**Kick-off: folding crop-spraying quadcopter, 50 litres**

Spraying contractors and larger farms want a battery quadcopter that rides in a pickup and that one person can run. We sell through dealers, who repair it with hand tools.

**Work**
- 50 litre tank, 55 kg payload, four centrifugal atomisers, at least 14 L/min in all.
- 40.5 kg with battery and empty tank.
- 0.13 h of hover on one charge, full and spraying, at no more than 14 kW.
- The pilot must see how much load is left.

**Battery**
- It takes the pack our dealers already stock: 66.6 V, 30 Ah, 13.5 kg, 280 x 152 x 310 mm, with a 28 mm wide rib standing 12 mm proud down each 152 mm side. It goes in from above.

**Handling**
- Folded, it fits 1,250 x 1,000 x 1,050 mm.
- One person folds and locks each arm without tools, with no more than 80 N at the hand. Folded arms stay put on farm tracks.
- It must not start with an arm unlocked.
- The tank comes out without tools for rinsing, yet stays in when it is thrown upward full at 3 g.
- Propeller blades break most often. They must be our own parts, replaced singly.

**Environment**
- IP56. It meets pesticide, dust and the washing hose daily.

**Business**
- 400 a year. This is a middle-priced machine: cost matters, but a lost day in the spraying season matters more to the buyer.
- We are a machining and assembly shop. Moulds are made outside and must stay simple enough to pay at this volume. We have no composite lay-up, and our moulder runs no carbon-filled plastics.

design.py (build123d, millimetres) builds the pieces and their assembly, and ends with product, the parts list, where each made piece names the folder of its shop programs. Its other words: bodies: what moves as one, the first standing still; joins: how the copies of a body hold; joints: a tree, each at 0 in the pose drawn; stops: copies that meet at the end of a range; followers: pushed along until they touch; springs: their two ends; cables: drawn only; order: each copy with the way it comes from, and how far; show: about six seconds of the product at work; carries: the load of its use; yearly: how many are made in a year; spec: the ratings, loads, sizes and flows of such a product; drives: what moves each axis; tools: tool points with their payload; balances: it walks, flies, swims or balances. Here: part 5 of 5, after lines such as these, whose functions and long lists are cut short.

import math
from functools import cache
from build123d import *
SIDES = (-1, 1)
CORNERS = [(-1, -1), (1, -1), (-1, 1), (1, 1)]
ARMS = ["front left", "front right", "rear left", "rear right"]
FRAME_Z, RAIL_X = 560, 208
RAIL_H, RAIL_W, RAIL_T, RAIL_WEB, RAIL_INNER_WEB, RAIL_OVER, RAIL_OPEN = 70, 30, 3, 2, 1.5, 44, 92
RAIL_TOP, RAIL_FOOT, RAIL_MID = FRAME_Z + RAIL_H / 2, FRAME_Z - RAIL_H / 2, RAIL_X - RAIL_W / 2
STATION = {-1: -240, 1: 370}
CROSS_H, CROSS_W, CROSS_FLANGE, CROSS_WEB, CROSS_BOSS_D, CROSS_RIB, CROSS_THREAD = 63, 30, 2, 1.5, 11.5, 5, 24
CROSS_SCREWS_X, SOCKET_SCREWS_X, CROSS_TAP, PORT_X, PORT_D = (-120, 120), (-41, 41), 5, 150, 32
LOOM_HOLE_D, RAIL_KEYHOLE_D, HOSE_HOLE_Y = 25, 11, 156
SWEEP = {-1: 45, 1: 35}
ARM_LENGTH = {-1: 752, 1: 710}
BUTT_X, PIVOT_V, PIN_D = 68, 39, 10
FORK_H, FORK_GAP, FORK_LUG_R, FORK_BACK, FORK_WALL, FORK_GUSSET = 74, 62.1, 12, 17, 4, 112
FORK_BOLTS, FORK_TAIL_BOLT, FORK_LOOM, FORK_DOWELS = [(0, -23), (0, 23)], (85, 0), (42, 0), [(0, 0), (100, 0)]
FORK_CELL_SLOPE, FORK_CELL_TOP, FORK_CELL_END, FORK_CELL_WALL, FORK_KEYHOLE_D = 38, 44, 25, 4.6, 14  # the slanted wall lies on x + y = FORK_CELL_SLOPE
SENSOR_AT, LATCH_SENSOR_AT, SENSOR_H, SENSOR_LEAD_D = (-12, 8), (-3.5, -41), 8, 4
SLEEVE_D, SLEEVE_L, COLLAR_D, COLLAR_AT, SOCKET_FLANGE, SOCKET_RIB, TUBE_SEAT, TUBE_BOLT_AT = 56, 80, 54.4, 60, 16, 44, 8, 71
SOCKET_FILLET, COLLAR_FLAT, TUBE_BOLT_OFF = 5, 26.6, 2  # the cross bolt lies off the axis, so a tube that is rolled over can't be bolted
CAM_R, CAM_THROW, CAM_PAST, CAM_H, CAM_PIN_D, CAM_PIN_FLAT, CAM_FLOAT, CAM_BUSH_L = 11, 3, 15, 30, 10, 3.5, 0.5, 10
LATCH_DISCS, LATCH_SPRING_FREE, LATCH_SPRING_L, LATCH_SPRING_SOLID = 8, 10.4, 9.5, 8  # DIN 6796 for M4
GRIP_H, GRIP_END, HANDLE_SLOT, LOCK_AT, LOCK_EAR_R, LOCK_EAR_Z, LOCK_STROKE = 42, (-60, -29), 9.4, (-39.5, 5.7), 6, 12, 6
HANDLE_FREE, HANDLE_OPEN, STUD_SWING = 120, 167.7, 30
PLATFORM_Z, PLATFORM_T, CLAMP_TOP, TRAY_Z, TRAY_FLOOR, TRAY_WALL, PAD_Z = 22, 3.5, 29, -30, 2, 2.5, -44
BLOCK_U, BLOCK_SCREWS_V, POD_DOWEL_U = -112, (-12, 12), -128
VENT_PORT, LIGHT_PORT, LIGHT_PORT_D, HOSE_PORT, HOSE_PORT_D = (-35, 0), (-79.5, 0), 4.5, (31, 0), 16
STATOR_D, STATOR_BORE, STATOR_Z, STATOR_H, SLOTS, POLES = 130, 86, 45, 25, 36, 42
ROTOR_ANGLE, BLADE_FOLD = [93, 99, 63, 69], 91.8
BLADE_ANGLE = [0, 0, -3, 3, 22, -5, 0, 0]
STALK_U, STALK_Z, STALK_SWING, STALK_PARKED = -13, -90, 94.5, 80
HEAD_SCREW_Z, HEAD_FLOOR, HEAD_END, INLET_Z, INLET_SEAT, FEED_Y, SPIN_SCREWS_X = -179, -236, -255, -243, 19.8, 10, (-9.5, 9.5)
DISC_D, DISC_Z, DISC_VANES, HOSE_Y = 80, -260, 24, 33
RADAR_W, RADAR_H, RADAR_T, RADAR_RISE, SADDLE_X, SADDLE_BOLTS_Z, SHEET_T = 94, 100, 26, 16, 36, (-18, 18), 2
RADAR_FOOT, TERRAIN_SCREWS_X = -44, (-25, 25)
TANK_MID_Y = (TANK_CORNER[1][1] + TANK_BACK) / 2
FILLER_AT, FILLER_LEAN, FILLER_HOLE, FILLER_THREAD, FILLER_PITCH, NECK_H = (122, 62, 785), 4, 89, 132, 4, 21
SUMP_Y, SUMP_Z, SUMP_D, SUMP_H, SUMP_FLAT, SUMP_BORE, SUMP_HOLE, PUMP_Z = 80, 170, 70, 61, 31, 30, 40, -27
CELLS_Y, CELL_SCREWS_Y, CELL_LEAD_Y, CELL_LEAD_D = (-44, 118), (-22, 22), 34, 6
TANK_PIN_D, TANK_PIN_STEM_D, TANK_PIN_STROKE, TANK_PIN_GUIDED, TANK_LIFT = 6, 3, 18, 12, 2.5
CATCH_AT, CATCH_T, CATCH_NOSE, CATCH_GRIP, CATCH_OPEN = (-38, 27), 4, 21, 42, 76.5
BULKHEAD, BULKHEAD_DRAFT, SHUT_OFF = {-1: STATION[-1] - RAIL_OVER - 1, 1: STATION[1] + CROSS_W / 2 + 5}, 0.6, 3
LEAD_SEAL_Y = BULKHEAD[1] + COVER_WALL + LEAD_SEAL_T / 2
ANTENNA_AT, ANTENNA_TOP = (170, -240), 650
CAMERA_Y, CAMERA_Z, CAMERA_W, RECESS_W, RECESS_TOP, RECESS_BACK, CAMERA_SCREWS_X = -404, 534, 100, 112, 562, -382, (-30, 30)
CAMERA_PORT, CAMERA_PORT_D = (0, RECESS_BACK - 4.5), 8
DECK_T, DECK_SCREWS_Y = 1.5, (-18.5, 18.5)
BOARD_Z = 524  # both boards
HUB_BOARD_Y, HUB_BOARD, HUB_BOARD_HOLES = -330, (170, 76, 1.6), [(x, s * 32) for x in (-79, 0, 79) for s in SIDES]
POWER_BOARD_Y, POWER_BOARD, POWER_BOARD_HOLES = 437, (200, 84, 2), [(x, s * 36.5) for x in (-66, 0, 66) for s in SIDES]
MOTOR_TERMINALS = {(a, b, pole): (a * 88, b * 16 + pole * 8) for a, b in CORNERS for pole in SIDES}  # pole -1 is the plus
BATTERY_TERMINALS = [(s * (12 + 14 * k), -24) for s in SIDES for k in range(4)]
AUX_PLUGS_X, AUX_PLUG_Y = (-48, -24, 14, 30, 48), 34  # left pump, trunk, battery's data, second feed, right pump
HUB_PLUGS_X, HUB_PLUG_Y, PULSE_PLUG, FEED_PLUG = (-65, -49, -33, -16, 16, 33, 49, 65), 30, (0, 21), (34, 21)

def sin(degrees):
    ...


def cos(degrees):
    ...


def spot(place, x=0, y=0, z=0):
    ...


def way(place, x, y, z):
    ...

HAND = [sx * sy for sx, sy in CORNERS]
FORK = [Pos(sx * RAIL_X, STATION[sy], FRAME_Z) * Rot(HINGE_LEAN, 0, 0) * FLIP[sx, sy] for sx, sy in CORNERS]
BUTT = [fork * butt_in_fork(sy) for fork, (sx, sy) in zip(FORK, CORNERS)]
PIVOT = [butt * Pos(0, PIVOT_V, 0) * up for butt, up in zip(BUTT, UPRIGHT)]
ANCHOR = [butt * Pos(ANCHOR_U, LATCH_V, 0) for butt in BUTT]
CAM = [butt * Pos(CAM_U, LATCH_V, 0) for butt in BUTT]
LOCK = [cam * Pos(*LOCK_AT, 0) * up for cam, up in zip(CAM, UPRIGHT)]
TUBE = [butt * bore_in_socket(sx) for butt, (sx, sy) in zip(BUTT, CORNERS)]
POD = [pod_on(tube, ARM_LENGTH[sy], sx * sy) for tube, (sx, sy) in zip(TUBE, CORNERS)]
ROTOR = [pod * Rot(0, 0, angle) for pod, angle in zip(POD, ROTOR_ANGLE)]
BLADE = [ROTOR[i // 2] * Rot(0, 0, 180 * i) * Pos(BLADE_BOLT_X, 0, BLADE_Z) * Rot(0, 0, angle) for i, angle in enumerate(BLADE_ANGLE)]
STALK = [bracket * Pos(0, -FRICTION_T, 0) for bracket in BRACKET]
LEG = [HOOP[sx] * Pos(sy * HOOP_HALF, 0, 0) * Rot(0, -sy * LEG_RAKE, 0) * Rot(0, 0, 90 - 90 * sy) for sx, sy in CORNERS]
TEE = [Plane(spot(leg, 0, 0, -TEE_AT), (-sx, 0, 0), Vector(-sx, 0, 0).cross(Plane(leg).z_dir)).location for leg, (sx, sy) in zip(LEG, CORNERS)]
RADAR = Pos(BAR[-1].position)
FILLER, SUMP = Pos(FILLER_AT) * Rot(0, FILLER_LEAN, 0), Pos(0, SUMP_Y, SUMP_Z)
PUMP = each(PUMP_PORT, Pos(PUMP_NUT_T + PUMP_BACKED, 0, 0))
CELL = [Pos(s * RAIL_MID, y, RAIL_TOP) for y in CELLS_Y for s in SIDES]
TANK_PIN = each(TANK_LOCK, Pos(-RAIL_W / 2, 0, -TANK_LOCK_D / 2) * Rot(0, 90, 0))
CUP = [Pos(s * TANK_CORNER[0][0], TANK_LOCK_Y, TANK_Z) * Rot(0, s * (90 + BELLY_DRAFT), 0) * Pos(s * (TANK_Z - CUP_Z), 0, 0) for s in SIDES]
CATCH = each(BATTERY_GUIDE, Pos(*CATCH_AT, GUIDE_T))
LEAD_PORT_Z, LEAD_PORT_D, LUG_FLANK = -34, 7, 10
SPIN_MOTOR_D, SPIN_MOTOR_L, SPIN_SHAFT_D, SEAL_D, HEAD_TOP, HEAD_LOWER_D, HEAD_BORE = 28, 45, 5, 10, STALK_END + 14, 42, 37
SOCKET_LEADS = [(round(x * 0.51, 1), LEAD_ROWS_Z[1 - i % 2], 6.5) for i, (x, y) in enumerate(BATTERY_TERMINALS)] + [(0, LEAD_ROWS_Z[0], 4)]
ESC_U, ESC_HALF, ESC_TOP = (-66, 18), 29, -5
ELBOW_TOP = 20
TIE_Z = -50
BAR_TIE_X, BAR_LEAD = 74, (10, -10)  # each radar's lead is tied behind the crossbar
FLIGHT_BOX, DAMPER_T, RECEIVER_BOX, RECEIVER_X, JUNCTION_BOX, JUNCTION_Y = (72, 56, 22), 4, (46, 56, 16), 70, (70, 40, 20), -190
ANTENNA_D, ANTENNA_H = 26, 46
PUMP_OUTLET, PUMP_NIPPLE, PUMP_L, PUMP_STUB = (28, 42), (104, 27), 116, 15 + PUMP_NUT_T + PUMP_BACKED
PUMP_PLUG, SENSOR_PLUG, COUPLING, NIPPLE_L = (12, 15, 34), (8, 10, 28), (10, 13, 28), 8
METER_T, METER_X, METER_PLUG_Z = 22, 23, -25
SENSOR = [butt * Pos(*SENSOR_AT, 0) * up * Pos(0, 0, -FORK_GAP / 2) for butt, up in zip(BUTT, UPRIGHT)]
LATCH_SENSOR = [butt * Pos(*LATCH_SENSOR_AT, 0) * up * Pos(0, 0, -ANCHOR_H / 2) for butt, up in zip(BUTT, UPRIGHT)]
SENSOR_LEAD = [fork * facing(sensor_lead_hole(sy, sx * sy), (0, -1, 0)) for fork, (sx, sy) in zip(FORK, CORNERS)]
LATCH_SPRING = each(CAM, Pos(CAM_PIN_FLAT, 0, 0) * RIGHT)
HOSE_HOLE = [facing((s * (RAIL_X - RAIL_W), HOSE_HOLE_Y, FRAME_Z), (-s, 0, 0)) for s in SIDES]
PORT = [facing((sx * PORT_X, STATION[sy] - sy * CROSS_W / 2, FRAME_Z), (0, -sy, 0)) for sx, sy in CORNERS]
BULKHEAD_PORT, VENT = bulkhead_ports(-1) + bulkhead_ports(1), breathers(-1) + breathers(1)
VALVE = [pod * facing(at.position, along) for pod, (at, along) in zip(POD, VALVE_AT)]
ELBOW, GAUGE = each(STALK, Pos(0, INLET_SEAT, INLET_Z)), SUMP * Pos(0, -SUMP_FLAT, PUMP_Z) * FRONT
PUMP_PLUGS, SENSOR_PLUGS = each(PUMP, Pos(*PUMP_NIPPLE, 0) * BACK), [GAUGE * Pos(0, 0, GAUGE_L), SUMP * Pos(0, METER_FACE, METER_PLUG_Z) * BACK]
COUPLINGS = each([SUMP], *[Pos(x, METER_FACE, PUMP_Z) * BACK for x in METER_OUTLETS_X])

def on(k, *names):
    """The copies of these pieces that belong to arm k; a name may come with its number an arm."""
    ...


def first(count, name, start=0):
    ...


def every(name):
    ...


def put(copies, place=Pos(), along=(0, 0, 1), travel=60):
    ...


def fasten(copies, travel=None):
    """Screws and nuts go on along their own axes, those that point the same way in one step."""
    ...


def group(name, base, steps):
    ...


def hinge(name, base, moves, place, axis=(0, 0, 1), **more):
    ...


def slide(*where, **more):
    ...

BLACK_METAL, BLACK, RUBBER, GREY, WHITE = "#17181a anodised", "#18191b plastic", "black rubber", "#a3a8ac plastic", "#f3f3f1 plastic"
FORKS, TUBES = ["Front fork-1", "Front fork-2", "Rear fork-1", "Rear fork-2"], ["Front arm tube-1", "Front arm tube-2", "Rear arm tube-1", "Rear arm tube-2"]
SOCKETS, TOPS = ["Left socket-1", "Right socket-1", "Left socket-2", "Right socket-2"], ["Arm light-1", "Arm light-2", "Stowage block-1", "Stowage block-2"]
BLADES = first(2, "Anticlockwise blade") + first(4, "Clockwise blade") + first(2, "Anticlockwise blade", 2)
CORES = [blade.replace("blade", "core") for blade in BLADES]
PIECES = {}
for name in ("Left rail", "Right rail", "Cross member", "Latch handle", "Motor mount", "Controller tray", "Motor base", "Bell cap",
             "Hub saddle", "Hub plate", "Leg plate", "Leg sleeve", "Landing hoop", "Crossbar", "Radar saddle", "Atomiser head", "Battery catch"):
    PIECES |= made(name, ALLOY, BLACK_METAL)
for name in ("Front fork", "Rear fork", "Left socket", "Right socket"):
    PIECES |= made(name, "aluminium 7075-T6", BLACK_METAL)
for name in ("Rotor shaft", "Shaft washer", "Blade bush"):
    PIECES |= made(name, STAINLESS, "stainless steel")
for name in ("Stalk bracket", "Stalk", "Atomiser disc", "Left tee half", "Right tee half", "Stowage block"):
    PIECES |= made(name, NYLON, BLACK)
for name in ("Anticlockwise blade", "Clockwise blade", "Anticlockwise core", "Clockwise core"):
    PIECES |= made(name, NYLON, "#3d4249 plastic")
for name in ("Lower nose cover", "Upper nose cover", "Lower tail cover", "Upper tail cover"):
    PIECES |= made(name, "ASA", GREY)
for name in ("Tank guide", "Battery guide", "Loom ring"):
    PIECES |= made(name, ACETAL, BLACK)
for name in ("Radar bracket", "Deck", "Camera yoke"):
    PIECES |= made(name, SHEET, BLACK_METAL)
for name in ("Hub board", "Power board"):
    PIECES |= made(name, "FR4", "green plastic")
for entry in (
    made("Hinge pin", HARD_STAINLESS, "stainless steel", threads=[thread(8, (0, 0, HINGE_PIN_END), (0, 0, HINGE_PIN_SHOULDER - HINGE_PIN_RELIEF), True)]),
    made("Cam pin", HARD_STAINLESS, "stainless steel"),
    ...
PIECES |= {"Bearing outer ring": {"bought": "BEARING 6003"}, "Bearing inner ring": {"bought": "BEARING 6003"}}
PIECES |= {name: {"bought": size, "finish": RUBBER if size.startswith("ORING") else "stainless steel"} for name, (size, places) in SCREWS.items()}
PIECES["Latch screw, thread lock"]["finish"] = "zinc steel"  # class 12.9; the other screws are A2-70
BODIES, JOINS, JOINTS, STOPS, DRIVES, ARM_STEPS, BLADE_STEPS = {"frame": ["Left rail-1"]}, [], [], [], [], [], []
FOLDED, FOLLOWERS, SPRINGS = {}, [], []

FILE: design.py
for k, (arm, (sx, sy), hand) in enumerate(zip(ARMS, CORNERS, HAND)):
    n, pod, rotor, stalk = k + 1, POD[k], ROTOR[k], STALK[k]
    outer, inner, bushes = on(k, ("Bearing outer ring", 2)), on(k, ("Bearing inner ring", 2)), on(k, ("Hinge bush", 2))
    hinge_washers, pads, cam_bushes = on(k, ("Hinge washer", 2)), on(k, ("Slide pad", 2)), on(k, ("Cam bush", 2))
    blades, cores, washers, blade_bushes = BLADES[2 * k:2 * k + 2], CORES[2 * k:2 * k + 2], on(k, ("Blade washer", 4)), on(k, ("Blade bush", 2))
    BODIES |= {
        f"{arm} stud": on(k, "Anchor pin", "Latch stud", "Latch disc springs", "Latch screw, thread lock"),
        f"{arm} cam pin": on(k, "Cam pin"),
        f"{arm} handle": on(k, "Latch handle", "Safety lock") + cam_bushes,
        f"{arm} plunger": on(k, "Lock plunger"),
        f"{arm} arm": [SOCKETS[k], TUBES[k], TOPS[k], *bushes, *hinge_washers, *pads, *outer, *on(k, "Light grommet") * (sy < 0)] + on(
            k, "Tube bolt", "Tube nut", "Bolt sleeve", "Loom ring", "Pod dowel", "Bearing wave spring",
            "Motor mount", "Controller tray", "Hose grommet", "Speed controller", "Pod cover", "Motor base", "Phase grommet", "Stator", "Stalk bracket",
            "Friction washer", "Stalk bolt", "Stalk nut",
            ("Clamp screw, thread lock", 6), ("Motor screw, thread lock", 4), ("Controller screw, thread lock", 4), ("Cover spacer", 4), ("Pod screw, thread lock", 4),
            ("Block screw, nylon patch", 2), ("Bracket screw, thread lock", 4)),
        f"{arm} rotor": [*inner, *washers, *blade_bushes] + on(
            k, "Magnet rotor", "Rotor shaft", "Bearing spacer", "Shaft washer", "Shaft screw, thread lock", "Bell ring", "Bell cap", "Hub saddle", "Hub plate",
            ("Hub screw, thread lock", 4), ("Blade bolt, thread lock", 2), ("Blade wave spring", 2), ("Trim screw, thread lock", 2)),
        f"{arm} blade A": [blades[0], cores[0]],
        f"{arm} blade B": [blades[1], cores[1]],
        # the drip valve hangs between its two hoses and is counted with the stalk
        f"{arm} stalk": on(k, "Stalk", "Hose tie", "Drip valve", "Atomiser head", "Atomiser motor", "Shaft seal", "Hose elbow", "Elbow ring", "Stalk grommet",
                           ("Screw washer", 2), ("Head screw, thread lock", 2), ("Atomiser screw, thread lock", 2)),
        f"{arm} disc": on(k, "Atomiser rotor", "Atomiser disc", "Disc nut"),
    }
    JOINS += [[f"Fold stop-{n}", FORKS[k], "press"], [TUBES[k], SOCKETS[k], "glue"], [f"Loom ring-{n}", SOCKETS[k], "press"],
              [f"Pod dowel-{n}", f"Motor mount-{n}", "press"], [f"Stator-{n}", f"Motor base-{n}", "glue"],
              [f"Magnet rotor-{n}", f"Bell ring-{n}", "glue"],
              [f"Bell ring-{n}", f"Bell cap-{n}", "glue"], [f"Shaft seal-{n}", f"Atomiser head-{n}", "press"], [f"Hose tie-{n}", f"Stalk-{n}", "tie"],
              [f"Leg sleeve-{n}", f"Leg plate-{n}", "weld"], [f"Foot pad-{n}", f"Landing hoop-{1 + (sx > 0)}", "glue"]]
    JOINS += [[bush, SOCKETS[k], "press"] for bush in bushes] + [[piece, SOCKETS[k], "glue"] for piece in hinge_washers + pads]
    JOINS += [[bush, f"Latch handle-{n}", "press"] for bush in cam_bushes]
    JOINS += [[outer[0], f"Motor base-{n}", "press"]] + [[dowel, FORKS[k], "press"] for dowel in on(k, ("Fork dowel", 2))]
    JOINS += [[blade, core, "overmould"] for blade, core in zip(blades, cores)]

    # For the road the blades lie together along their arm
    parked, left_at = 90 - ROTOR_ANGLE[k], BLADE_ANGLE[2 * k:2 * k + 2]
    FOLDED[arm] = {f"{arm} rotor": parked, f"{arm} blade A": 90 - left_at[0], f"{arm} blade B": -90 - left_at[1], f"{arm} latch": HANDLE_FREE, f"{arm} stud": STUD_SWING}
    if sy > 0:
        FOLDED[arm][f"{arm} stalk"] = hand * STALK_PARKED
    JOINTS += [
        hinge(f"{arm} stud", "frame", f"{arm} stud", ANCHOR[k], (0, 0, -1), range=[0, STUD_SWING], after={f"{arm} latch": HANDLE_FREE}, holds_by="hand"),
        slide(f"{arm} cam pin", f"{arm} stud", f"{arm} cam pin", CAM[k], (1, 0, 0), range=[-CAM_FLOAT, round(LATCH_SPRING_L - LATCH_SPRING_SOLID, 2)]),
        hinge(f"{arm} latch", f"{arm} cam pin", f"{arm} handle", CAM[k], range=[0, HANDLE_OPEN], after={f"{arm} lock": LOCK_STROKE},
              holds_by=[f"Latch handle-{n}", pads[0]]),
        slide(f"{arm} lock", f"{arm} handle", f"{arm} plunger", LOCK[k], range=[0, LOCK_STROKE], holds_by=on(k, "Safety lock", "Lock plunger")),
        hinge(f"{arm} fold", "frame", f"{arm} arm", BUTT[k] * Pos(0, PIVOT_V, 0), range=[0, 90 + SWEEP[sy]], after=dict(FOLDED[arm]),
              holds_by=[hinge_washers[0], FORKS[k]]),
        hinge(f"{arm} rotor", f"{arm} arm", f"{arm} rotor", pod * Pos(0, 0, STATOR_Z)),
        *[hinge(f"{arm} blade {letter}", f"{arm} rotor", f"{arm} blade {letter}", BLADE[2 * k + i], range=[round(s * BLADE_FOLD - left_at[i], 1) for s in SIDES],
                holds_by=[washers[2 * i + 1], blades[i]]) for i, letter in enumerate("AB")],
        hinge(f"{arm} stalk", f"{arm} arm", f"{arm} stalk", stalk, (0, 1, 0), range=[-STALK_SWING, STALK_SWING], holds_by=[f"Friction washer-{n}", f"Stalk-{n}"]),
        hinge(f"{arm} disc", f"{arm} stalk", f"{arm} disc", stalk * Pos(0, 0, DISC_Z)),
    ]
    STOPS += [{"joint": f"{arm} fold", "at": 0, "between": [SOCKETS[k], FORKS[k]]},
              {"joint": f"{arm} fold", "at": 90 + SWEEP[sy], "between": [SOCKETS[k], f"Fold stop-{n}"]},
              {"joint": f"{arm} latch", "at": HANDLE_OPEN, "between": [f"Latch handle-{n}", TUBES[k]]}]
    FOLLOWERS.append({"joint": f"{arm} cam pin", "between": [f"Latch handle-{n}", pads[0]], "toward": -1})
    SPRINGS.append({"copy": f"Latch disc springs-{n}", "from": [f"{arm} stud", spot(LATCH_SPRING[k], 0, 0, LATCH_SPRING_L)], "to": [f"{arm} cam pin", spot(LATCH_SPRING[k])]})
    DRIVES += [{"joint": f"{arm} rotor", "by": on(k, "Stator", "Magnet rotor"), "rated": 14, "peak": 35, "speed": 2820 * 6},
               {"joint": f"{arm} disc", "by": on(k, "Atomiser motor", "Atomiser rotor"), "rated": 0.19, "peak": 0.4, "speed": 15000 * 6}]

    up, down = (0, 0, 1), (0, 0, -1)
    ARM_STEPS += [
        group(f"{arm} bell", f"Bell cap-{n}", [put(f"Bell ring-{n}", pod, down), put(f"Magnet rotor-{n}", pod, down), put(f"Rotor shaft-{n}", pod, down),
                                               put(f"Hub saddle-{n}", pod),
                                                *fasten(on(k, ("Hub screw, thread lock", 4), ("Trim screw, thread lock", 2)))]),
        group(f"{arm} motor", f"Motor base-{n}", [put(f"Phase grommet-{n}", pod), put(f"Stator-{n}", pod), put([outer[0], inner[0]], pod, down),
                                                  put(f"Bearing spacer-{n}", pod), put(f"Bearing wave spring-{n}", pod),
                                                  put([outer[1], inner[1]], pod), put(f"@{arm} bell", pod, up, 80),
                                                  put(f"Shaft washer-{n}", pod, down), *fasten(on(k, "Shaft screw, thread lock")), put(f"Motor mount-{n}", pod, down),
                                                  *fasten(on(k, ("Motor screw, thread lock", 4))), put(f"Pod dowel-{n}", pod, travel=12),
                                                  put([TOPS[k], *on(k, "Light grommet") * (sy < 0)], pod),
                                                  *fasten(on(k, ("Block screw, nylon patch", 2)))]),
        group(f"{arm} tray", f"Controller tray-{n}", [put(f"Hose grommet-{n}", pod, travel=40), put(f"Speed controller-{n}", pod),
                                                      *fasten(on(k, ("Controller screw, thread lock", 4)))]),
        group(f"{arm} atomiser", f"Atomiser head-{n}", [put(f"Shaft seal-{n}", stalk, down), put(on(k, "Atomiser motor", "Atomiser rotor"), stalk, up, 100),
                                                        put(on(k, ("Screw washer", 2)), stalk, down, 10), *fasten(on(k, ("Atomiser screw, thread lock", 2))),
                                                        put(f"Atomiser disc-{n}", stalk, down), *fasten(on(k, "Disc nut")), put(f"Elbow ring-{n}", stalk, (0, 1, 0), 30),
                                                        put(f"Hose elbow-{n}", stalk, (0, 1, 0), 30), put(f"Stalk-{n}", stalk),
                                                        put(f"Stalk grommet-{n}", stalk, (0, 1, 0), 10),
                                                        *fasten(on(k, ("Head screw, thread lock", 2))), {"put": on(k, "Hose tie"), "in_place": "tied"}]),
        group(f"{arm} tube", TUBES[k], [put(f"Bolt sleeve-{n}", TUBE[k], (-1, 0, 0), 75)]),
        group(f"{arm} arm", SOCKETS[k], [put(bushes[0], PIVOT[k], up, 20), put(bushes[1], PIVOT[k], down, 20), put(hinge_washers[0], PIVOT[k], up, 10),
                                         put(hinge_washers[1], PIVOT[k], down, 10), put(f"Loom ring-{n}", BUTT[k], (-1, 0, 0), 20),
                                         put(pads, BUTT[k], (1, 0, 0), 10),
                                         put(f"@{arm} tube", TUBE[k], (1, 0, 0), 90), *fasten(on(k, "Tube bolt", "Tube nut")),
                                         put(f"@{arm} motor", pod), put(f"@{arm} tray", pod, down), *fasten(on(k, ("Clamp screw, thread lock", 6))),
                                         put(f"Pod cover-{n}", pod, down, 90),
                                         *[put(on(k, ("Cover spacer", 4))[i:i + 2], pod, (0, i - 1, 0), 40) for i in (0, 2)],
                                         *fasten(on(k, ("Pod screw, thread lock", 4))), put(f"Stalk bracket-{n}", pod, down),
                                         *fasten(on(k, ("Bracket screw, thread lock", 4))), *fasten(on(k, "Stalk bolt")),
                                         put(f"Friction washer-{n}", stalk, (0, -1, 0), 30), put(f"@{arm} atomiser", stalk, (0, -1, 0), 40), *fasten(on(k, "Stalk nut")),
                                         put(f"Drip valve-{n}", stalk, (0, 1, 0))]),
        put(f"Anchor pin-{n}", BUTT[k], (0, 0, -hand), 30),
        put(f"@{arm} arm", BUTT[k], (1, 0, 0), 80),
        put(f"Hinge disc spring-{n}", PIVOT[k], up, 10), put(f"Hinge pin-{n}", PIVOT[k], up, 90), *fasten(on(k, "Hinge nut, thread lock")),
        put(f"Latch stud-{n}", BUTT[k], (1, 0, 0), 60),
        put(f"Latch sensor-{n}", LATCH_SENSOR[k], down, 30), *fasten(on(k, "Latch sensor screw, thread lock")),
        group(f"{arm} handle", f"Latch handle-{n}", [put(cam_bushes[0], BUTT[k], up, 20), put(cam_bushes[1], BUTT[k], down, 20), put(f"Cam pin-{n}", BUTT[k], up, 40)]),
        {"put": [f"@{arm} handle"], "path": [[round(d * v, 3) for v in way(BUTT[k], *along)] for d, along in ((2, (1, 0, 0)), (22, (0, -1, 0)), (60, (0, 0, -hand)))]},
        put(f"Latch disc springs-{n}", BUTT[k], (1, 0, 0), 20), *fasten(on(k, "Latch screw, thread lock")),
        put(on(k, "Safety lock", "Lock plunger"), LOCK[k], up, 30),
    ]
    moulded = [group(f"{arm} blade {letter}", core, [put(blade, pod)]) for letter, blade, core in zip("AB", blades, cores)]
    BLADE_STEPS += [put(blade_bushes, pod), put(washers[::2], pod), *moulded, *[put(f"@{arm} blade {letter}", pod) for letter in "AB"], put(washers[1::2], pod),
                    put(on(k, ("Blade wave spring", 2)), pod), put(f"Hub plate-{n}", pod), *fasten(on(k, ("Blade bolt, thread lock", 2)))]

# The front arms fold over the rear ones, so those go first
for joint in JOINTS:
    if joint["name"] in (f"{arm} fold" for arm in ARMS[:2]):
        behind = joint["name"].replace("front", "rear")
        joint["after"] |= {**FOLDED[behind.removesuffix(" fold")], behind: 90 + SWEEP[1]}

for i, side in enumerate(("left", "right")):
    BODIES[f"{side} impeller"] = on(i, "Impeller")
    JOINTS.append(hinge(f"{side} pump", "frame", f"{side} impeller", PUMP[i], (1, 0, 0)))
    DRIVES.append({"joint": f"{side} pump", "by": on(i, "Pump", "Impeller"), "rated": 0.08, "peak": 0.2, "speed": 8000 * 6})
    BODIES[f"{side} catch"] = on(i, "Battery catch")
    JOINTS.append(hinge(f"{side} catch", "frame", f"{side} catch", CATCH[i], (0, 0, -1), range=[0, CATCH_OPEN], holds_by=on(i, "Catch spring", "Battery catch")))
    STOPS.append({"joint": f"{side} catch", "at": 0, "between": [f"Battery catch-{i + 1}", "Battery-1"]})
    BODIES[f"{side} tank lock pin"] = on(i, "Tank lock pin")
    JOINTS.append(slide(f"{side} tank lock", "frame", f"{side} tank lock pin", TANK_PIN[i], range=[0, TANK_PIN_STROKE], holds_by=on(i, "Tank lock", "Tank lock pin")))
    JOINS.append([f"Lock cup-{i + 1}", "Tank-1", "weld"])
BODIES["filler cap"] = ["Filler cap-1", "Cap gasket-1", "Vent valve-1"]
JOINTS.append({**hinge("filler cap", "frame", "filler cap", FILLER), "type": "screw", "pitch": FILLER_PITCH, "range": [0, 1350], "comes_out": True})
# The receivers and the junction box sit on adhesive tape; the battery is plugged in and held down by its catches
JOINS += [["Filler neck-1", "Tank-1", "weld"], ["Sump-1", "Tank-1", "weld"], ["Strainer-1", "Filler neck-1", "rests"], ["Cap gasket-1", "Filler cap-1", "press"],
          ["Damper pad-1", "Deck-1", "glue"], ["Flight controller-1", "Damper pad-1", "glue"], ["RTK receiver-1", "Deck-1", "glue"],
          ["Radio receiver-1", "Deck-1", "glue"],
          ["Junction box-1", "Lower nose cover-1", "glue"], ["Battery-1", "Battery socket-1", "rests"]]
JOINS += [["Tank-1", cell, "rests"] for cell in first(4, "Load cell")] + [["Battery-1", guide, "rests"] for guide in first(2, "Battery guide")]
JOINS += [[lamp, "Camera-1", "glue"] for lamp in first(2, "Camera lamp")] + [[tie, "Crossbar-1", "tie"] for tie in first(2, "Bar tie")]
JOINS += [["Tail seal-1", "Lower tail cover-1", "glue"], ["Nose gasket-1", "Upper nose cover-1", "glue"], ["Tail gasket-1", "Upper tail cover-1", "glue"]]
JOINS += [[plug, f"Lower {part} cover-1", "press"] for plug, part in zip(first(3, "Vent plug"), ("nose", "nose", "tail"))]

ORDER = [{"put": ["Left rail-1"]}, put(first(2, "Cross member"), along=(1, 0, 0)), put("Right rail-1", along=(1, 0, 0))]
ORDER += [put(f"Rail grommet-{i + 1}", hole, travel=10) for i, hole in enumerate(HOSE_HOLE)]
for k, fork in enumerate(FORK):
    ORDER += [put(on(k, "Loom grommet"), fork, (1, 0, 0), 10), put(on(k, "Port grommet"), PORT[k], travel=40),
              group(f"{ARMS[k]} fork", FORKS[k], [put(f"Fold stop-{k + 1}", fork, travel=80), put(on(k, ("Fork dowel", 2)), fork, (-1, 0, 0), 10),
                                                  put(f"Sensor grommet-{k + 1}", SENSOR_LEAD[k], travel=10)]),
              put(f"@{ARMS[k]} fork", fork, (1, 0, 0)), *fasten(on(k, ("Fork screw, thread lock", 2)), 110), *fasten(on(k, "Fork tail screw, thread lock"), 45),
              put(f"Arm sensor-{k + 1}", BUTT[k], (1, 0, 0)), *fasten(on(k, "Sensor screw, thread lock"))]
ORDER += [
    group("camera", "Camera-1", [put(first(2, "Camera lamp"), along=(0, -1, 0)), put("Camera yoke-1"), *fasten(every("Camera screw, nylon patch"))]),
    group("nose floor", "Lower nose cover-1", [
        put(first(2, "Bulkhead grommet"), along=(0, -1, 0), travel=10), *[put(f"Vent plug-{i + 1}", VENT[i], travel=10) for i in range(2)],
        put("@camera", along=(0, 0, -1)), put(["Camera grommet-1", *first(2, "Screw washer", 17)], travel=30), *fasten(every("Yoke screw")), *fasten(every("Yoke nut"), 7),
        put(["Hub board-1", "Junction box-1"], travel=80), *fasten(every("Board screw")[:6])]),
    group("tail floor", "Lower tail cover-1", [put(first(2, "Bulkhead grommet", 2), along=(0, 1, 0), travel=10), put("Vent plug-3", VENT[2], travel=10),
                                               put("Power board-1", travel=80), *fasten(every("Board screw")[6:])]),
]
for i, side in enumerate(("left", "right")):
    legs = (i, i + 2)
    ORDER += [group(f"{ARMS[k]} leg mount", f"Leg plate-{k + 1}", [put(f"Leg sleeve-{k + 1}", along=(0, 0, -1))]) for k in legs]
    ORDER += [group(f"{side} gear", f"Landing hoop-{i + 1}", [
        *[{"put": on(k, "Foot pad"), "along": f"Landing hoop-{i + 1}"} for k in legs], *[put(f"@{ARMS[k]} leg mount", LEG[k], travel=110) for k in legs],
        *fasten([c for k in legs for c in on(k, "Leg bolt")]), *fasten([c for k in legs for c in on(k, "Leg nut")])]), put(f"@{side} gear", along=(0, 0, -1))]
ORDER += fasten(every("Leg screw, thread lock"))
for k, tee in enumerate(TEE):
    ORDER += [put(f"Crossbar-{k // 2 + 1}", tee)] * (k % 2 == 0)
    ORDER += [put(f"Left tee half-{k + 1}", tee, (0, 0, -1)), put(f"Right tee half-{k + 1}", tee), *fasten(on(k, ("Tee bolt", 2))), *fasten(on(k, ("Tee nut", 2)))]
ORDER += [
    put(first(2, "Radar saddle"), along=(0, 1, 0)), put(first(2, "Radar saddle", 2), along=(0, -1, 0)),
    group("radar shelf", "Radar bracket-1", [put("Terrain radar-1", along=(0, 0, -1)), *fasten(every("Terrain screw, nylon patch"))]),
    put("@radar shelf", along=(0, -1, 0)), put("Obstacle radar-1", along=(0, -1, 0)), *fasten(every("Radar screw, nylon patch")),
    {"put": first(2, "Bar tie"), "in_place": "tied"},
    # the floors of the covers go in and out between the legs
    {"put": ["@nose floor"], "path": [[0, -12, 0], [0, 0, -10], [0, -25, -50], [0, -200, 0]]}, {"put": ["@tail floor"], "path": [[0, 0, -2], [0, 120, 0]]},
    *fasten(every("Floor screw, nylon patch")),
    group("socket", "Battery socket-1", [put(first(2, "Socket mount"), along=(0, 0, -1), travel=10)]),
    put(first(4, "Lead grommet"), travel=10), put(first(4, "Load cell") + first(2, "Battery guide") + first(2, "Tank key") + first(2, "Deck spacer")),
    put("@socket"), put([*first(2, "Socket washer"), "Tail seal-1"]), put(first(4, "Tank guide") + first(2, "Battery guide", 2), along=(0, 0, -1), travel=30),
    *fasten(every("Cell screw, thread lock") + every("Guide screw, thread lock") + every("Socket screw, thread lock")),

    *[step for i in range(2) for step in (put(on(i, "Tank lock", "Tank lock pin"), along=(0, 0, -1), travel=30), *fasten(on(i, ("Tank lock screw, thread lock", 2))))],
    group("deck", "Deck-1", [put(["Damper pad-1", "RTK receiver-1", "Radio receiver-1", *first(2, "RTK antenna")]), put("Flight controller-1"),
                             *fasten(every("Antenna screw, nylon patch"))]),
    put("@deck"), *fasten(every("Deck screw, thread lock") + every("Deck spacer screw, thread lock")),
    *ARM_STEPS,
    *[group(f"{part} lid", f"Upper {part} cover-1", [put(f"{part.title()} gasket-1", along=(0, 0, -1), travel=20)]) for part in ("nose", "tail")],
    put(["@nose lid", "@tail lid"], travel=80), put(first(8, "Screw washer", 8), along=(0, 0, -1), travel=70), put("Screw washer-17", travel=40),
    *fasten(every("Cover screw")),
    group("cap", "Filler cap-1", [put("Cap gasket-1", FILLER, (0, 0, -1)), put("Vent valve-1", FILLER, travel=20)]),
    # neck, sump and lock cups are spin-welded to the bare tank
    group("tank", "Tank-1", [put("Filler neck-1", FILLER), put("Sump-1", along=(0, 0, -1)), *[put(on(i, "Lock cup"), CUP[i], travel=30) for i in range(2)],
                             *[put(copies, PUMP[i], (1, 0, 0), 30) for i in range(2) for copies in (on(i, "Pump ring"), on(i, "Pump nut"), on(i, "Pump", "Impeller"))],
                             put("Gauge ring-1", GAUGE), put("Level gauge-1", GAUGE), put("Flow meter-1", along=(0, 1, 0)), *fasten(every("Meter screw")),
                             put("Outlet filter-1", along=(0, 0, -1), travel=90),
                             put("Drain gasket-1", along=(0, 0, -1), travel=20), put("Drain cap-1", along=(0, 0, -1)), put("Strainer-1", FILLER, travel=80),
                             put("@cap", FILLER)]),
    # both lock pins rest drawn back while the tank goes in
    put("@tank", travel=600) | {"aside": {f"Tank lock pin-{i + 1}": [s * TANK_PIN_STROKE, 0, 0] for i, s in enumerate(SIDES)}},
    *[put(f"{name}-{i + 1}", place, travel=12) for name, places in (("Pump plug", PUMP_PLUGS), ("Sensor plug", SENSOR_PLUGS), ("Hose coupling", COUPLINGS))
      for i, place in enumerate(places)],
    *BLADE_STEPS,
    put("Battery-1", travel=300),
    *[{"put": on(i, "Battery catch"), "path": [[12 * v for v in way(CATCH[i], 1, 0, 0)], [0, 0, 40]]} for i in range(2)], *fasten(every("Catch spring")),
    *fasten(every("Catch bolt")),
    *[{"put": on(i, "Catch nut"), "path": [[0, 0, -8], [28 * v for v in way(CATCH[i], 0, 1, 0)], [0, 0, -200]]} for i in range(2)],
]

# Supply rails
#   66.6 V from the battery (its switch, fuse and precharge; 190 A in a full hover, 210 A while spraying, 500 A for seconds) through the socket and
#   four 8 AWG leads a pole to the power board. All heavy leads end in ring lugs on its M5 terminals, each good for 85 A lasting.
#   66.6 V from the power board, on latching plugs, behind fuses that break 1500 A DC: 3.15 A for each pump and for the trunk to the hub board,
#   and 1.6 A for a second feed. Trunk and second feed each reach the flight controller's converter through a diode, so either one keeps it running.
#   12 V 1 A three times (sensors, camera and lamps, flight controller), 5 V 2 A and 3.3 V from the hub board's converters; all but the
#   flight controller's lie behind a 1.25 A fuse of their own.
# Drivers and inputs
#   Rotor: the speed controller in its pod; two 10 AWG silicone leads from the power board (53 A lasting, 125 A for seconds) and three 8 AWG phase
#   leads (73 A at 14 N m, 183 A at 35). Its speed comes as a pulse on a wire of its own, from the flight controller through the hub board.
#   Both pulses, its own and the spray's, enter through optocouplers, so no motor current returns through the signal lead.
#   Atomiser and arm light: 66.6 V from the fused outlets of that speed controller, one lead each; the atomiser's lead also brings it the spray pulse.
#   Pump: its own driver; one lead from the power board to a plug, with CAN from the trunk. A hose joins it to the flow meter, and two go on to the arms of its side.
#   Arm sensor and latch sensor lie in series, so an arm reports ready only when it is open and its handle is down.
#   Those pairs, radars, camera and lamps, flow meter, level gauge, load cell amplifier and flight controller: one plug each on the hub board.
#   These plugs are keyed by their pin count: three for an arm's pulses, four for 12 V, five for 5 V, six for the flight controller's pulses.
#   CAN, at 250 kbit/s and ended on both boards, serves only sensors, pumps and battery. The camera's video goes to the radio on a coaxial lead.
#   There is no stop button on board: the transmitter stops the motors, and the battery's switch isolates them.
RED, DARK, HOSE = "red rubber", RUBBER, "#aab3bb rubber"


def cable(d, finish, *runs):
    """A lead or hose through runs of (body, place, points); a point may carry its direction, or takes it from its neighbours."""
    stations = [(body, Vector(spot(place, *p[:3])), way(place, *p[3]) if len(p) > 3 else None) for body, place, points in runs for p in points]
    through = []
    for i, (body, at, heading) in enumerate(stations):
        before, after = at - stations[max(i - 1, 0)][1], stations[min(i + 1, len(stations) - 1)][1] - at
        mean = before * after.length**2 + after * before.length**2 if before.length and after.length else before + after
        through.append([body, [round(v, 2) for v in at], heading or [round(v, 4) for v in mean.normalized()]])
    return {"d": d, "finish": finish, "through": through}


def fixed(*points):
    return "frame", Pos(), points


X, Y, Z, NX, NY, NZ = (1, 0, 0), (0, 1, 0), (0, 0, 1), (-1, 0, 0), (0, -1, 0), (0, 0, -1)
HUB_TOP, POWER_TOP, LOW_PLUG_H, SEALED_PLUG_H = BOARD_Z + HUB_BOARD[2], BOARD_Z + POWER_BOARD[2], 6, 10


def hub_plug_on_board(side, i, row):
    """Plug i, counted inward from that side of the hub board, in the front (-1) or the rear row."""
    return side * HUB_PLUGS_X[-1 - i], row * HUB_PLUG_Y


def hub_plug(x, y, height=LOW_PLUG_H):
    return x, HUB_BOARD_Y + y, HUB_TOP + height


def through_port(side, end, dx, dz):
    """Backward through a port of the front (-1) or the rear cross member, and through the bulkhead beside it."""
    return [(side * (PORT_X + dx), y, FRAME_Z + dz, Y) for y in sorted((BULKHEAD[end] + end * 4, STATION[end] - end * (CROSS_W / 2 + 2)))]


def backward(points):
    return [(*p[:3], tuple(-v for v in p[3])) if len(p) > 3 else p for p in points[::-1]]


def out_of_nose(side, plug, dx, dz):
    """Up from a plug of the hub board and back through the front cross member."""
    x, y, z = plug
    return [(x, y, z, Z), (x + side * 24, min(y, BULKHEAD[-1] - 24), z + 22 + dz / 3), (side * (PORT_X + dx - 24), BULKHEAD[-1] - 30, FRAME_Z + dz),
            *through_port(side, -1, dx, dz)]


def from_hub(side, i, row, dx, dz):
    return out_of_nose(side, hub_plug(*hub_plug_on_board(side, i, row)), dx, dz)


def along_rail(side, lane, *ys):
    heading = Y if ys[-1] > ys[0] else NY
    return [(side * (RAIL_MID + lane[0]), y, FRAME_Z + lane[1], heading) for y in ys]


SLACK_FROM, SLACK_PITCH, SLACK_TURNS, SLACK_R = 115, 130, 3, 15  # a loose coil in the tube gives the 75 mm that folding draws out


def through_hinge(k, a, b):
    """From the grommet, across the fork, past the cross bolt and along the tube; a and b are the lead's place in the bundle."""
    y, aside = FORK_LOOM[0] + a, b + math.copysign(7, b)
    start = math.degrees(math.atan2(aside, a))
    coil = [(SLACK_FROM + SLACK_PITCH * i / 4, SLACK_R * cos(start + 90 * i), SLACK_R * sin(start + 90 * i)) for i in range(4 * SLACK_TURNS + 1)]
    return ("frame", FORK[k], [(-2, y, b, X)]), (f"{ARMS[k]} arm", TUBE[k],
                                                 [(6, a, b, X), (TUBE_BOLT_AT, a, aside + TUBE_BOLT_OFF, X), *coil, (ARM_LENGTH[CORNERS[k][1]] - 170, a, aside, X)])


CABLES = []
for k, (arm, (sx, sy), hand) in enumerate(zip(ARMS, CORNERS, HAND)):
    body, pod, inlet = f"{arm} arm", POD[k], FORK[k]
    entry = spot(inlet, 0, *FORK_LOOM)[1]
    for finish, pole in ((RED, -1), (DARK, 1)):
        (x, y), dz = MOTOR_TERMINALS[sx, sy, pole], 6 * sy
        start = [(x, POWER_BOARD_Y + y, POWER_TOP + 9, (sx, 0, 0.2)), (sx * (PORT_X + pole * 4 - 22), POWER_BOARD_Y + y / 2 - 8, FRAME_Z - 10 + dz),
                 *backward(through_port(sx, 1, pole * 4, dz))]
        if sy < 0:
            start += [(sx * (166 + pole * 4), 326, FRAME_Z + dz - 4)] + along_rail(sx, (pole * 4, -16), 274, entry + 60) + [(sx * 183, entry + 22, FRAME_Z - 2 + pole * 3)]
        else:
            start += [(sx * 166, entry + 8, FRAME_Z - 2)]
        CABLES.append(cable(5.5, finish, fixed(*start), *through_hinge(k, pole * 5.5, 2), (body, pod, [(-84, pole * 7, -8, X), (ESC_U[0], pole * 8, -11, X)])))
    signal = from_hub(sx, 0, 1 if sy < 0 else -1, -6 if sy < 0 else 0, 8)
    signal += [(sx * 168, entry - 8, FRAME_Z + 10)] if sy < 0 else [(sx * 168, -196, FRAME_Z + 16)] + along_rail(sx, (-6, 20), -146,
        entry - 56) + [(sx * 186, entry - 18, FRAME_Z + 2)]
    CABLES.append(cable(4, DARK, fixed(*signal), *through_hinge(k, 0, 7), (body, pod, [(-84, 0, -10, X), (ESC_U[0], 0, -13, X)])))
    sensor = from_hub(sx, 1, 1 if sy < 0 else -1, 6 if sy < 0 else 0, 0)
    sensor += [(sx * 172, entry - 8, FRAME_Z + 6)] if sy < 0 else [(sx * 168, -196, FRAME_Z + 12)] + along_rail(sx, (0, 20), -146,
        entry - 56) + [(sx * 186, entry - 20, FRAME_Z)]
    CABLES.append(cable(2.5, DARK, fixed(*sensor), ("frame", inlet, [(-2, FORK_LOOM[0], 1.2, X)]), ("frame", SENSOR[k], [(-8, 0, 4, X)])))
    CABLES.append(cable(2.5, DARK, ("frame", LATCH_SENSOR[k], [(-4.5, hand, -SENSOR_H / 2, NX)]), ("frame", SENSOR_LEAD[k], [(0, 0, -1, NZ), (0, 0, -FORK_WALL, NZ)]),
                        ("frame", inlet, [(FORK_CELL_SLOPE - 2, *FORK_BOLTS[hand > 0], X)]), ("frame", SENSOR[k], [(0, 6 * hand, 4, (0, -hand, 0))])))
    hose = [(*spot(COUPLINGS[k], 0, 0, COUPLING[2]), Y), (sx * (88 - 12 * sy), 206 + 5 * sy, 168), (sx * (152 + 5 * sy), 172 - 5 * sy, 270, Z),
            (sx * (152 + 5 * sy), 172 - 5 * sy, 490, Z)]
    if sy < 0:
        hose += [(sx * (RAIL_X - RAIL_W), HOSE_HOLE_Y, FRAME_Z - 3, (sx * 0.75, -0.6, 0.2)), *along_rail(sx, (-2, -3), 112, entry + 70),
                 (sx * 180, entry + 26, FRAME_Z + 2)]
    else:
        hose += [(sx * 166, 196, FRAME_Z - 16), (sx * 168, entry - 70, FRAME_Z - 6, Y), (sx * 176, entry - 22, FRAME_Z - 8)]
    CABLES.append(cable(8, DARK, fixed(*hose), *through_hinge(k, 0, -5.5),
                        (body, pod, [(-90, 6, 5), (-58, 12.5, 7, X), (7, 3, 6, X), (HOSE_PORT[0], hand * 2.2, -20, NZ), (HOSE_PORT[0], hand * 2.2, -34, NZ)]),
                        (f"{arm} stalk", VALVE[k], [(0, 0, -20, Z)])))
    CABLES.append(cable(10, HOSE, (f"{arm} stalk", VALVE[k], [(0, 0, -18, Z), (0, 0, 20, Z)]),
                        (f"{arm} stalk", STALK[k], [(0, 20.5, TIE_Z - 8), (0, 22.5, -112), (0, 30, -166), (0, HOSE_Y, INLET_Z + ELBOW_TOP, NZ)])))
    CABLES.append(cable(4, DARK, (body, pod, [(ESC_U[1], -hand * 5, -10, X), (HOSE_PORT[0], -hand * 4.2, -24, NZ), (HOSE_PORT[0], -hand * 4.2, -36, NZ),
                                              (HOSE_PORT[0] - 1, -hand * 4, -58)]),
                        (f"{arm} stalk", STALK[k], [(hand * 22, 26, -22), (0, 13, LEAD_PORT_Z, NY), (0, 0, LEAD_PORT_Z - 16, NZ),
                                                    (0, 0, HEAD_FLOOR + SPIN_MOTOR_L, NZ)])))
    CABLES += [cable(6.5, DARK, (body, pod, [(u, v, ESC_TOP, Z), (u, v, STATOR_Z - 4.5, Z)])) for u, v in ((-61.3, -2), (-54.7, -2), (-58, 3.7))]
    if sy < 0:
        CABLES.append(cable(2.5, DARK, (body, pod, [(BLOCK_U + 14, 0, CLAMP_TOP + 9, X), (LIGHT_PORT[0], 0, CLAMP_TOP, NZ), (LIGHT_PORT[0], 0, 17, NZ),
                                                    (-64, -12, ESC_TOP, NZ)])))

FROM_SOCKET = [[(x, y, z, Y) for y in (STATION[1] + 13, LEAD_SEAL_Y)] for x, z, d in SOCKET_LEADS]
for (x, y), start in zip(BATTERY_TERMINALS, FROM_SOCKET):
    CABLES.append(cable(6.5, RED if x < 0 else DARK, fixed(*start, (x * 0.7, 421, start[0][2] - 27, (x / 300, 0, -1)), (x, POWER_BOARD_Y + y, POWER_TOP + 8, NZ))))
AUX = [(x, POWER_BOARD_Y + AUX_PLUG_Y, POWER_TOP + SEALED_PLUG_H, Z) for x in AUX_PLUGS_X]
CABLES.append(cable(4, DARK, fixed(AUX[2], (6, 440, 590), *backward(FROM_SOCKET[-1]))))
# The trunk runs in the left rail, and the flight controller's second feed in the right
for side, size, start, end in ((-1, 6, hub_plug_on_board(-1, 2, 1), AUX[1]), (1, 4, FEED_PLUG, AUX[3])):
    run = out_of_nose(side, hub_plug(*start, SEALED_PLUG_H), 0, -9) + [(side * 168, -194, FRAME_Z - 16)] + along_rail(side, (-8, -23), -150, 280)
    CABLES.append(cable(size, DARK, fixed(*run, (side * 162, 326, FRAME_Z - 12), *through_port(side, 1, -10, 2), (side * 104, 432, 574), (side * 54, 462, 574),
                                          (*end[:3], NZ))))
for side, plug, end in zip(SIDES, AUX[::4], PUMP_PLUGS):
    CABLES.append(cable(5, DARK, fixed(plug, (side * 72, 460, 566), (side * 112, 428, 564), *backward(through_port(side, 1, -10, -4)), (side * 158, 322, 540),
                                       (side * 164, 234, 535), (side * 166, 186, 470), (side * 166, 160, 260, NZ),
                                       (side * 154, 172, 180)), ("frame", end, [(0, 0, PUMP_PLUG[2], NZ)])))
for side, pump in zip(SIDES, PUMP):
    inlet = (side * METER_X, SUMP_FLAT + METER_T / 2 + 3, PUMP_Z - 28, Z)
    loop = [(side * 78, 88, PUMP_Z - 26), (side * 62, 92, PUMP_Z - 72), (side * 31, 60, PUMP_Z - 66), inlet]
    CABLES.append(cable(12, DARK, ("frame", pump, [(*PUMP_OUTLET, 0, Y)]), ("frame", SUMP, loop)))
TO_GAUGE = [(-130, 140, 188), (-120, 60, 182), (-50, -24, 152), (*spot(SENSOR_PLUGS[0], 0, 0, SENSOR_PLUG[2]), Y)]
TO_METER = [(100, 180, 190), (30, 190, 168), (*spot(SENSOR_PLUGS[1], 0, 0, SENSOR_PLUG[2]), NY)]
for side, end in zip(SIDES, (TO_GAUGE, TO_METER)):
    drop = [(side * 166, -194, FRAME_Z + 4), *along_rail(side, (-6, 7), -146, 128), (side * (RAIL_X - RAIL_W), HOSE_HOLE_Y, FRAME_Z + 6.5, (-side * 0.8, 0.6, 0)),
            (side * 146, 165, 552), (side * 135, 168, 480, NZ), (side * 137, 172, 236, NZ)]
    CABLES.append(cable(3, DARK, fixed(*from_hub(side, 3, 1, -9, -6), *drop, *end)))
for i, cell in enumerate(CELL):
    side, toward, row = SIDES[i % 2], -SIDES[i // 2], JUNCTION_Y - 12 + 5 * (i // 2)
    drop = [(0, toward * 16, 9.5, (0, toward, 0)), (0, toward * CELL_LEAD_Y, 2, NZ), (0, toward * CELL_LEAD_Y, -RAIL_T - 2, NZ),
            (0, toward * CELL_LEAD_Y - 16, -20 - 3 * (i // 2), NY)]
    CABLES.append(cable(2.5, DARK, ("frame", cell, drop), fixed(*along_rail(side, (4, 14), -100, -150)[i // 2:], (side * 160, row - 2, 556, (-side, 0, -0.3)),
                                                                (side * 90, row, 536), (side * JUNCTION_BOX[0] / 2, row, 524, (-side, 0, 0)))))
CABLES.append(cable(3, DARK, fixed((JUNCTION_BOX[0] / 2, JUNCTION_Y + 8, 528, X), (100, -192, 542), (146, -204, 553), *backward(from_hub(1, 2, 1, 5, -9)))))
FROM_CAMERA = [[(x, RECESS_BACK - 7, CAMERA_Z + 10, Z), (x, CAMERA_PORT[1], RECESS_TOP + 2, Z)] for x in (-1.6, 1.6)]
CABLES.append(cable(3, DARK, fixed(*FROM_CAMERA[0], (7, -373, 582), (*hub_plug(*hub_plug_on_board(1, 3, -1)), NZ))))
RADAR_LEADS = [(-39, -10, RADAR_FOOT - 10, NX), (-54, 2, -34)], [(RADAR_W / 2, -22, 22, X), (58, 2, 18), (60, 16, 2)]
for i, (side, start) in enumerate(zip(SIDES, RADAR_LEADS)):
    climb = [(x, y, side * z) for x, y, z in ((130, 2, 15), (92, 7, 15.5), (64, 15, 13), (34, 22, 13), (21, 50, 13), (22, 100, 16), (31, 165, 18), (44, 215, 18))]
    CABLES.append(cable(3, DARK, ("frame", RADAR, [*start, (side * BAR_TIE_X, *BAR_LEAD, (side, 0, 0))]), ("frame", TEE[i], climb),
                        fixed((side * 172, -226, 472), (side * 170, -190, 515, Z), (side * 156, -204, 552), *backward(from_hub(side, 3 - i, -1, 9, -5)))))
deck_top = RAIL_TOP + DECK_T
# The flight controller's two leads and the video lead leave the bay with the looms, and come up behind the cross member
for side, size, plug, dx, dz in ((-1, 5, hub_plug_on_board(-1, 2, -1), -7, 1), (1, 4, PULSE_PLUG, -7, 1)):
    rise = [(side * 124, -200, 570), (side * 70, -186, 586), (side * 30, -180, deck_top + 4), (side * 8, STATION[-1] + FLIGHT_BOX[1] / 2, deck_top + 14, NY)]
    CABLES.append(cable(size, DARK, fixed(*out_of_nose(side, hub_plug(*plug), dx, dz), *rise)))
CABLES.append(cable(2.5, DARK, fixed(*FROM_CAMERA[1], (26, -366, 588), (128, -318, 572), *through_port(1, -1, 6, 7), (140, -202, 578), (104, -198, 600),
                                     (RECEIVER_X + 14, STATION[-1] + RECEIVER_BOX[1] / 2, deck_top + 10, NY))))
for side in SIDES:
    CABLES.append(cable(3, DARK, fixed((side * 24, STATION[-1] + FLIGHT_BOX[1] / 2, deck_top + 12, Y), (side * 47, STATION[-1] + 48, deck_top + 10, (side, 0, 0)),
                                       (side * RECEIVER_X, STATION[-1] + RECEIVER_BOX[1] / 2, deck_top + 8, NY))))
CABLES.append(cable(2.5, DARK, fixed((-ANTENNA_AT[0] + ANTENNA_D / 2, STATION[-1], deck_top + 4, X), (-RECEIVER_X - RECEIVER_BOX[0] / 2, STATION[-1], deck_top + 6, X))))
CABLES.append(cable(2.5, DARK, fixed((ANTENNA_AT[0] - ANTENNA_D / 2, STATION[-1], deck_top + 4, NX), (96, STATION[-1] - 36, deck_top + 4, NX),
                                     (-56, STATION[-1] - 40, deck_top + 4, NX),
                                     (-RECEIVER_X, STATION[-1] - RECEIVER_BOX[1] / 2, deck_top + 6, Y))))

PEAK_THRUST = 470  # newtons a rotor: twice its share of 95.5 kg
TANK_UPLIFT, TANK_UPLIFT_ARM = 870, 13  # newtons on each lock pin when the full tank is thrown upward at 3 g, and how far outside the case they act
SPIN = {f"{arm} rotor": hand * 1440 for arm, hand in zip(ARMS, HAND)}
STRAIGHT = {f"{ARMS[i // 2]} blade {'AB'[i % 2]}": -angle for i, angle in enumerate(BLADE_ANGLE) if angle}
SPRAY = {f"{arm} disc": 3600 for arm in ARMS} | {"left pump": 3600, "right pump": 3600}
PARK = {name: value + SPIN.get(name, 0) for arm in ARMS for name, value in FOLDED[arm].items()}

product = {
    "name": "ULS folding crop-spraying quadcopter",
    "yearly": 400,
    "pieces": PIECES,
    "bodies": BODIES,
    "joins": JOINS,
    "joints": JOINTS,
    "stops": STOPS,
    "followers": FOLLOWERS,
    "springs": SPRINGS,
    "drives": DRIVES,
    "tools": [{"on": "Tank-1", "at": [0, TANK_MID_Y, 480], "payload_kg": 55}],
    "balances": True,
    "cables": CABLES,
    "order": ORDER,
    "show": [
        {"move": STRAIGHT, "seconds": 0.2},
        {"move": SPIN | SPRAY, "light": True, "seconds": 3.1, "steady": True},
        {"move": {f"{arm} lock": LOCK_STROKE for arm in ARMS}, "seconds": 0.2},
        {"move": {name: value for name, value in PARK.items() if not name.endswith("stud")}, "seconds": 1},
        {"move": {name: value for name, value in PARK.items() if name.endswith("stud")} | {f"{arm} lock": 0 for arm in ARMS}, "seconds": 0.3},
        {"move": {f"{arm} fold": 90 + SWEEP[1] for arm in ARMS[2:]}, "seconds": 1},
        {"move": {f"{arm} fold": 90 + SWEEP[-1] for arm in ARMS[:2]}, "seconds": 1},
    ],
    "carries": [{"on": ["Tank-1"], "newtons": 540}],
    "spec": {
        "grams": 40500, "volts": 66.6, "watts": 14000, "run_hours": 0.13, "ip": 56,
        "loads": [{"on": f"Hub plate-{n}", "newtons": PEAK_THRUST, "way": [0, 0, 1]} for n in (1, 3)]
        + [{"on": f"Tank lock pin-{i + 1}", "newtons": TANK_UPLIFT, "way": [0, 0, 1], "at": spot(pin, 0, 0, -TANK_UPLIFT_ARM)} for i, pin in enumerate(TANK_PIN)],
        "flows": [{"of": "water", "bar": 0.1, "in": spot(SUMP, 0, 0, 30), "out": spot(pump, PUMP_OUTLET[0], PUMP_OUTLET[1] - 2), "bore": 8} for pump in PUMP]
        + [{"of": "water", "bar": 1, "in": spot(STALK[0], 0, HOSE_Y, INLET_Z + ELBOW_TOP - 2), "out": spot(STALK[0], 0, FEED_Y, HEAD_END + 3), "bore": 4}],
    },
}
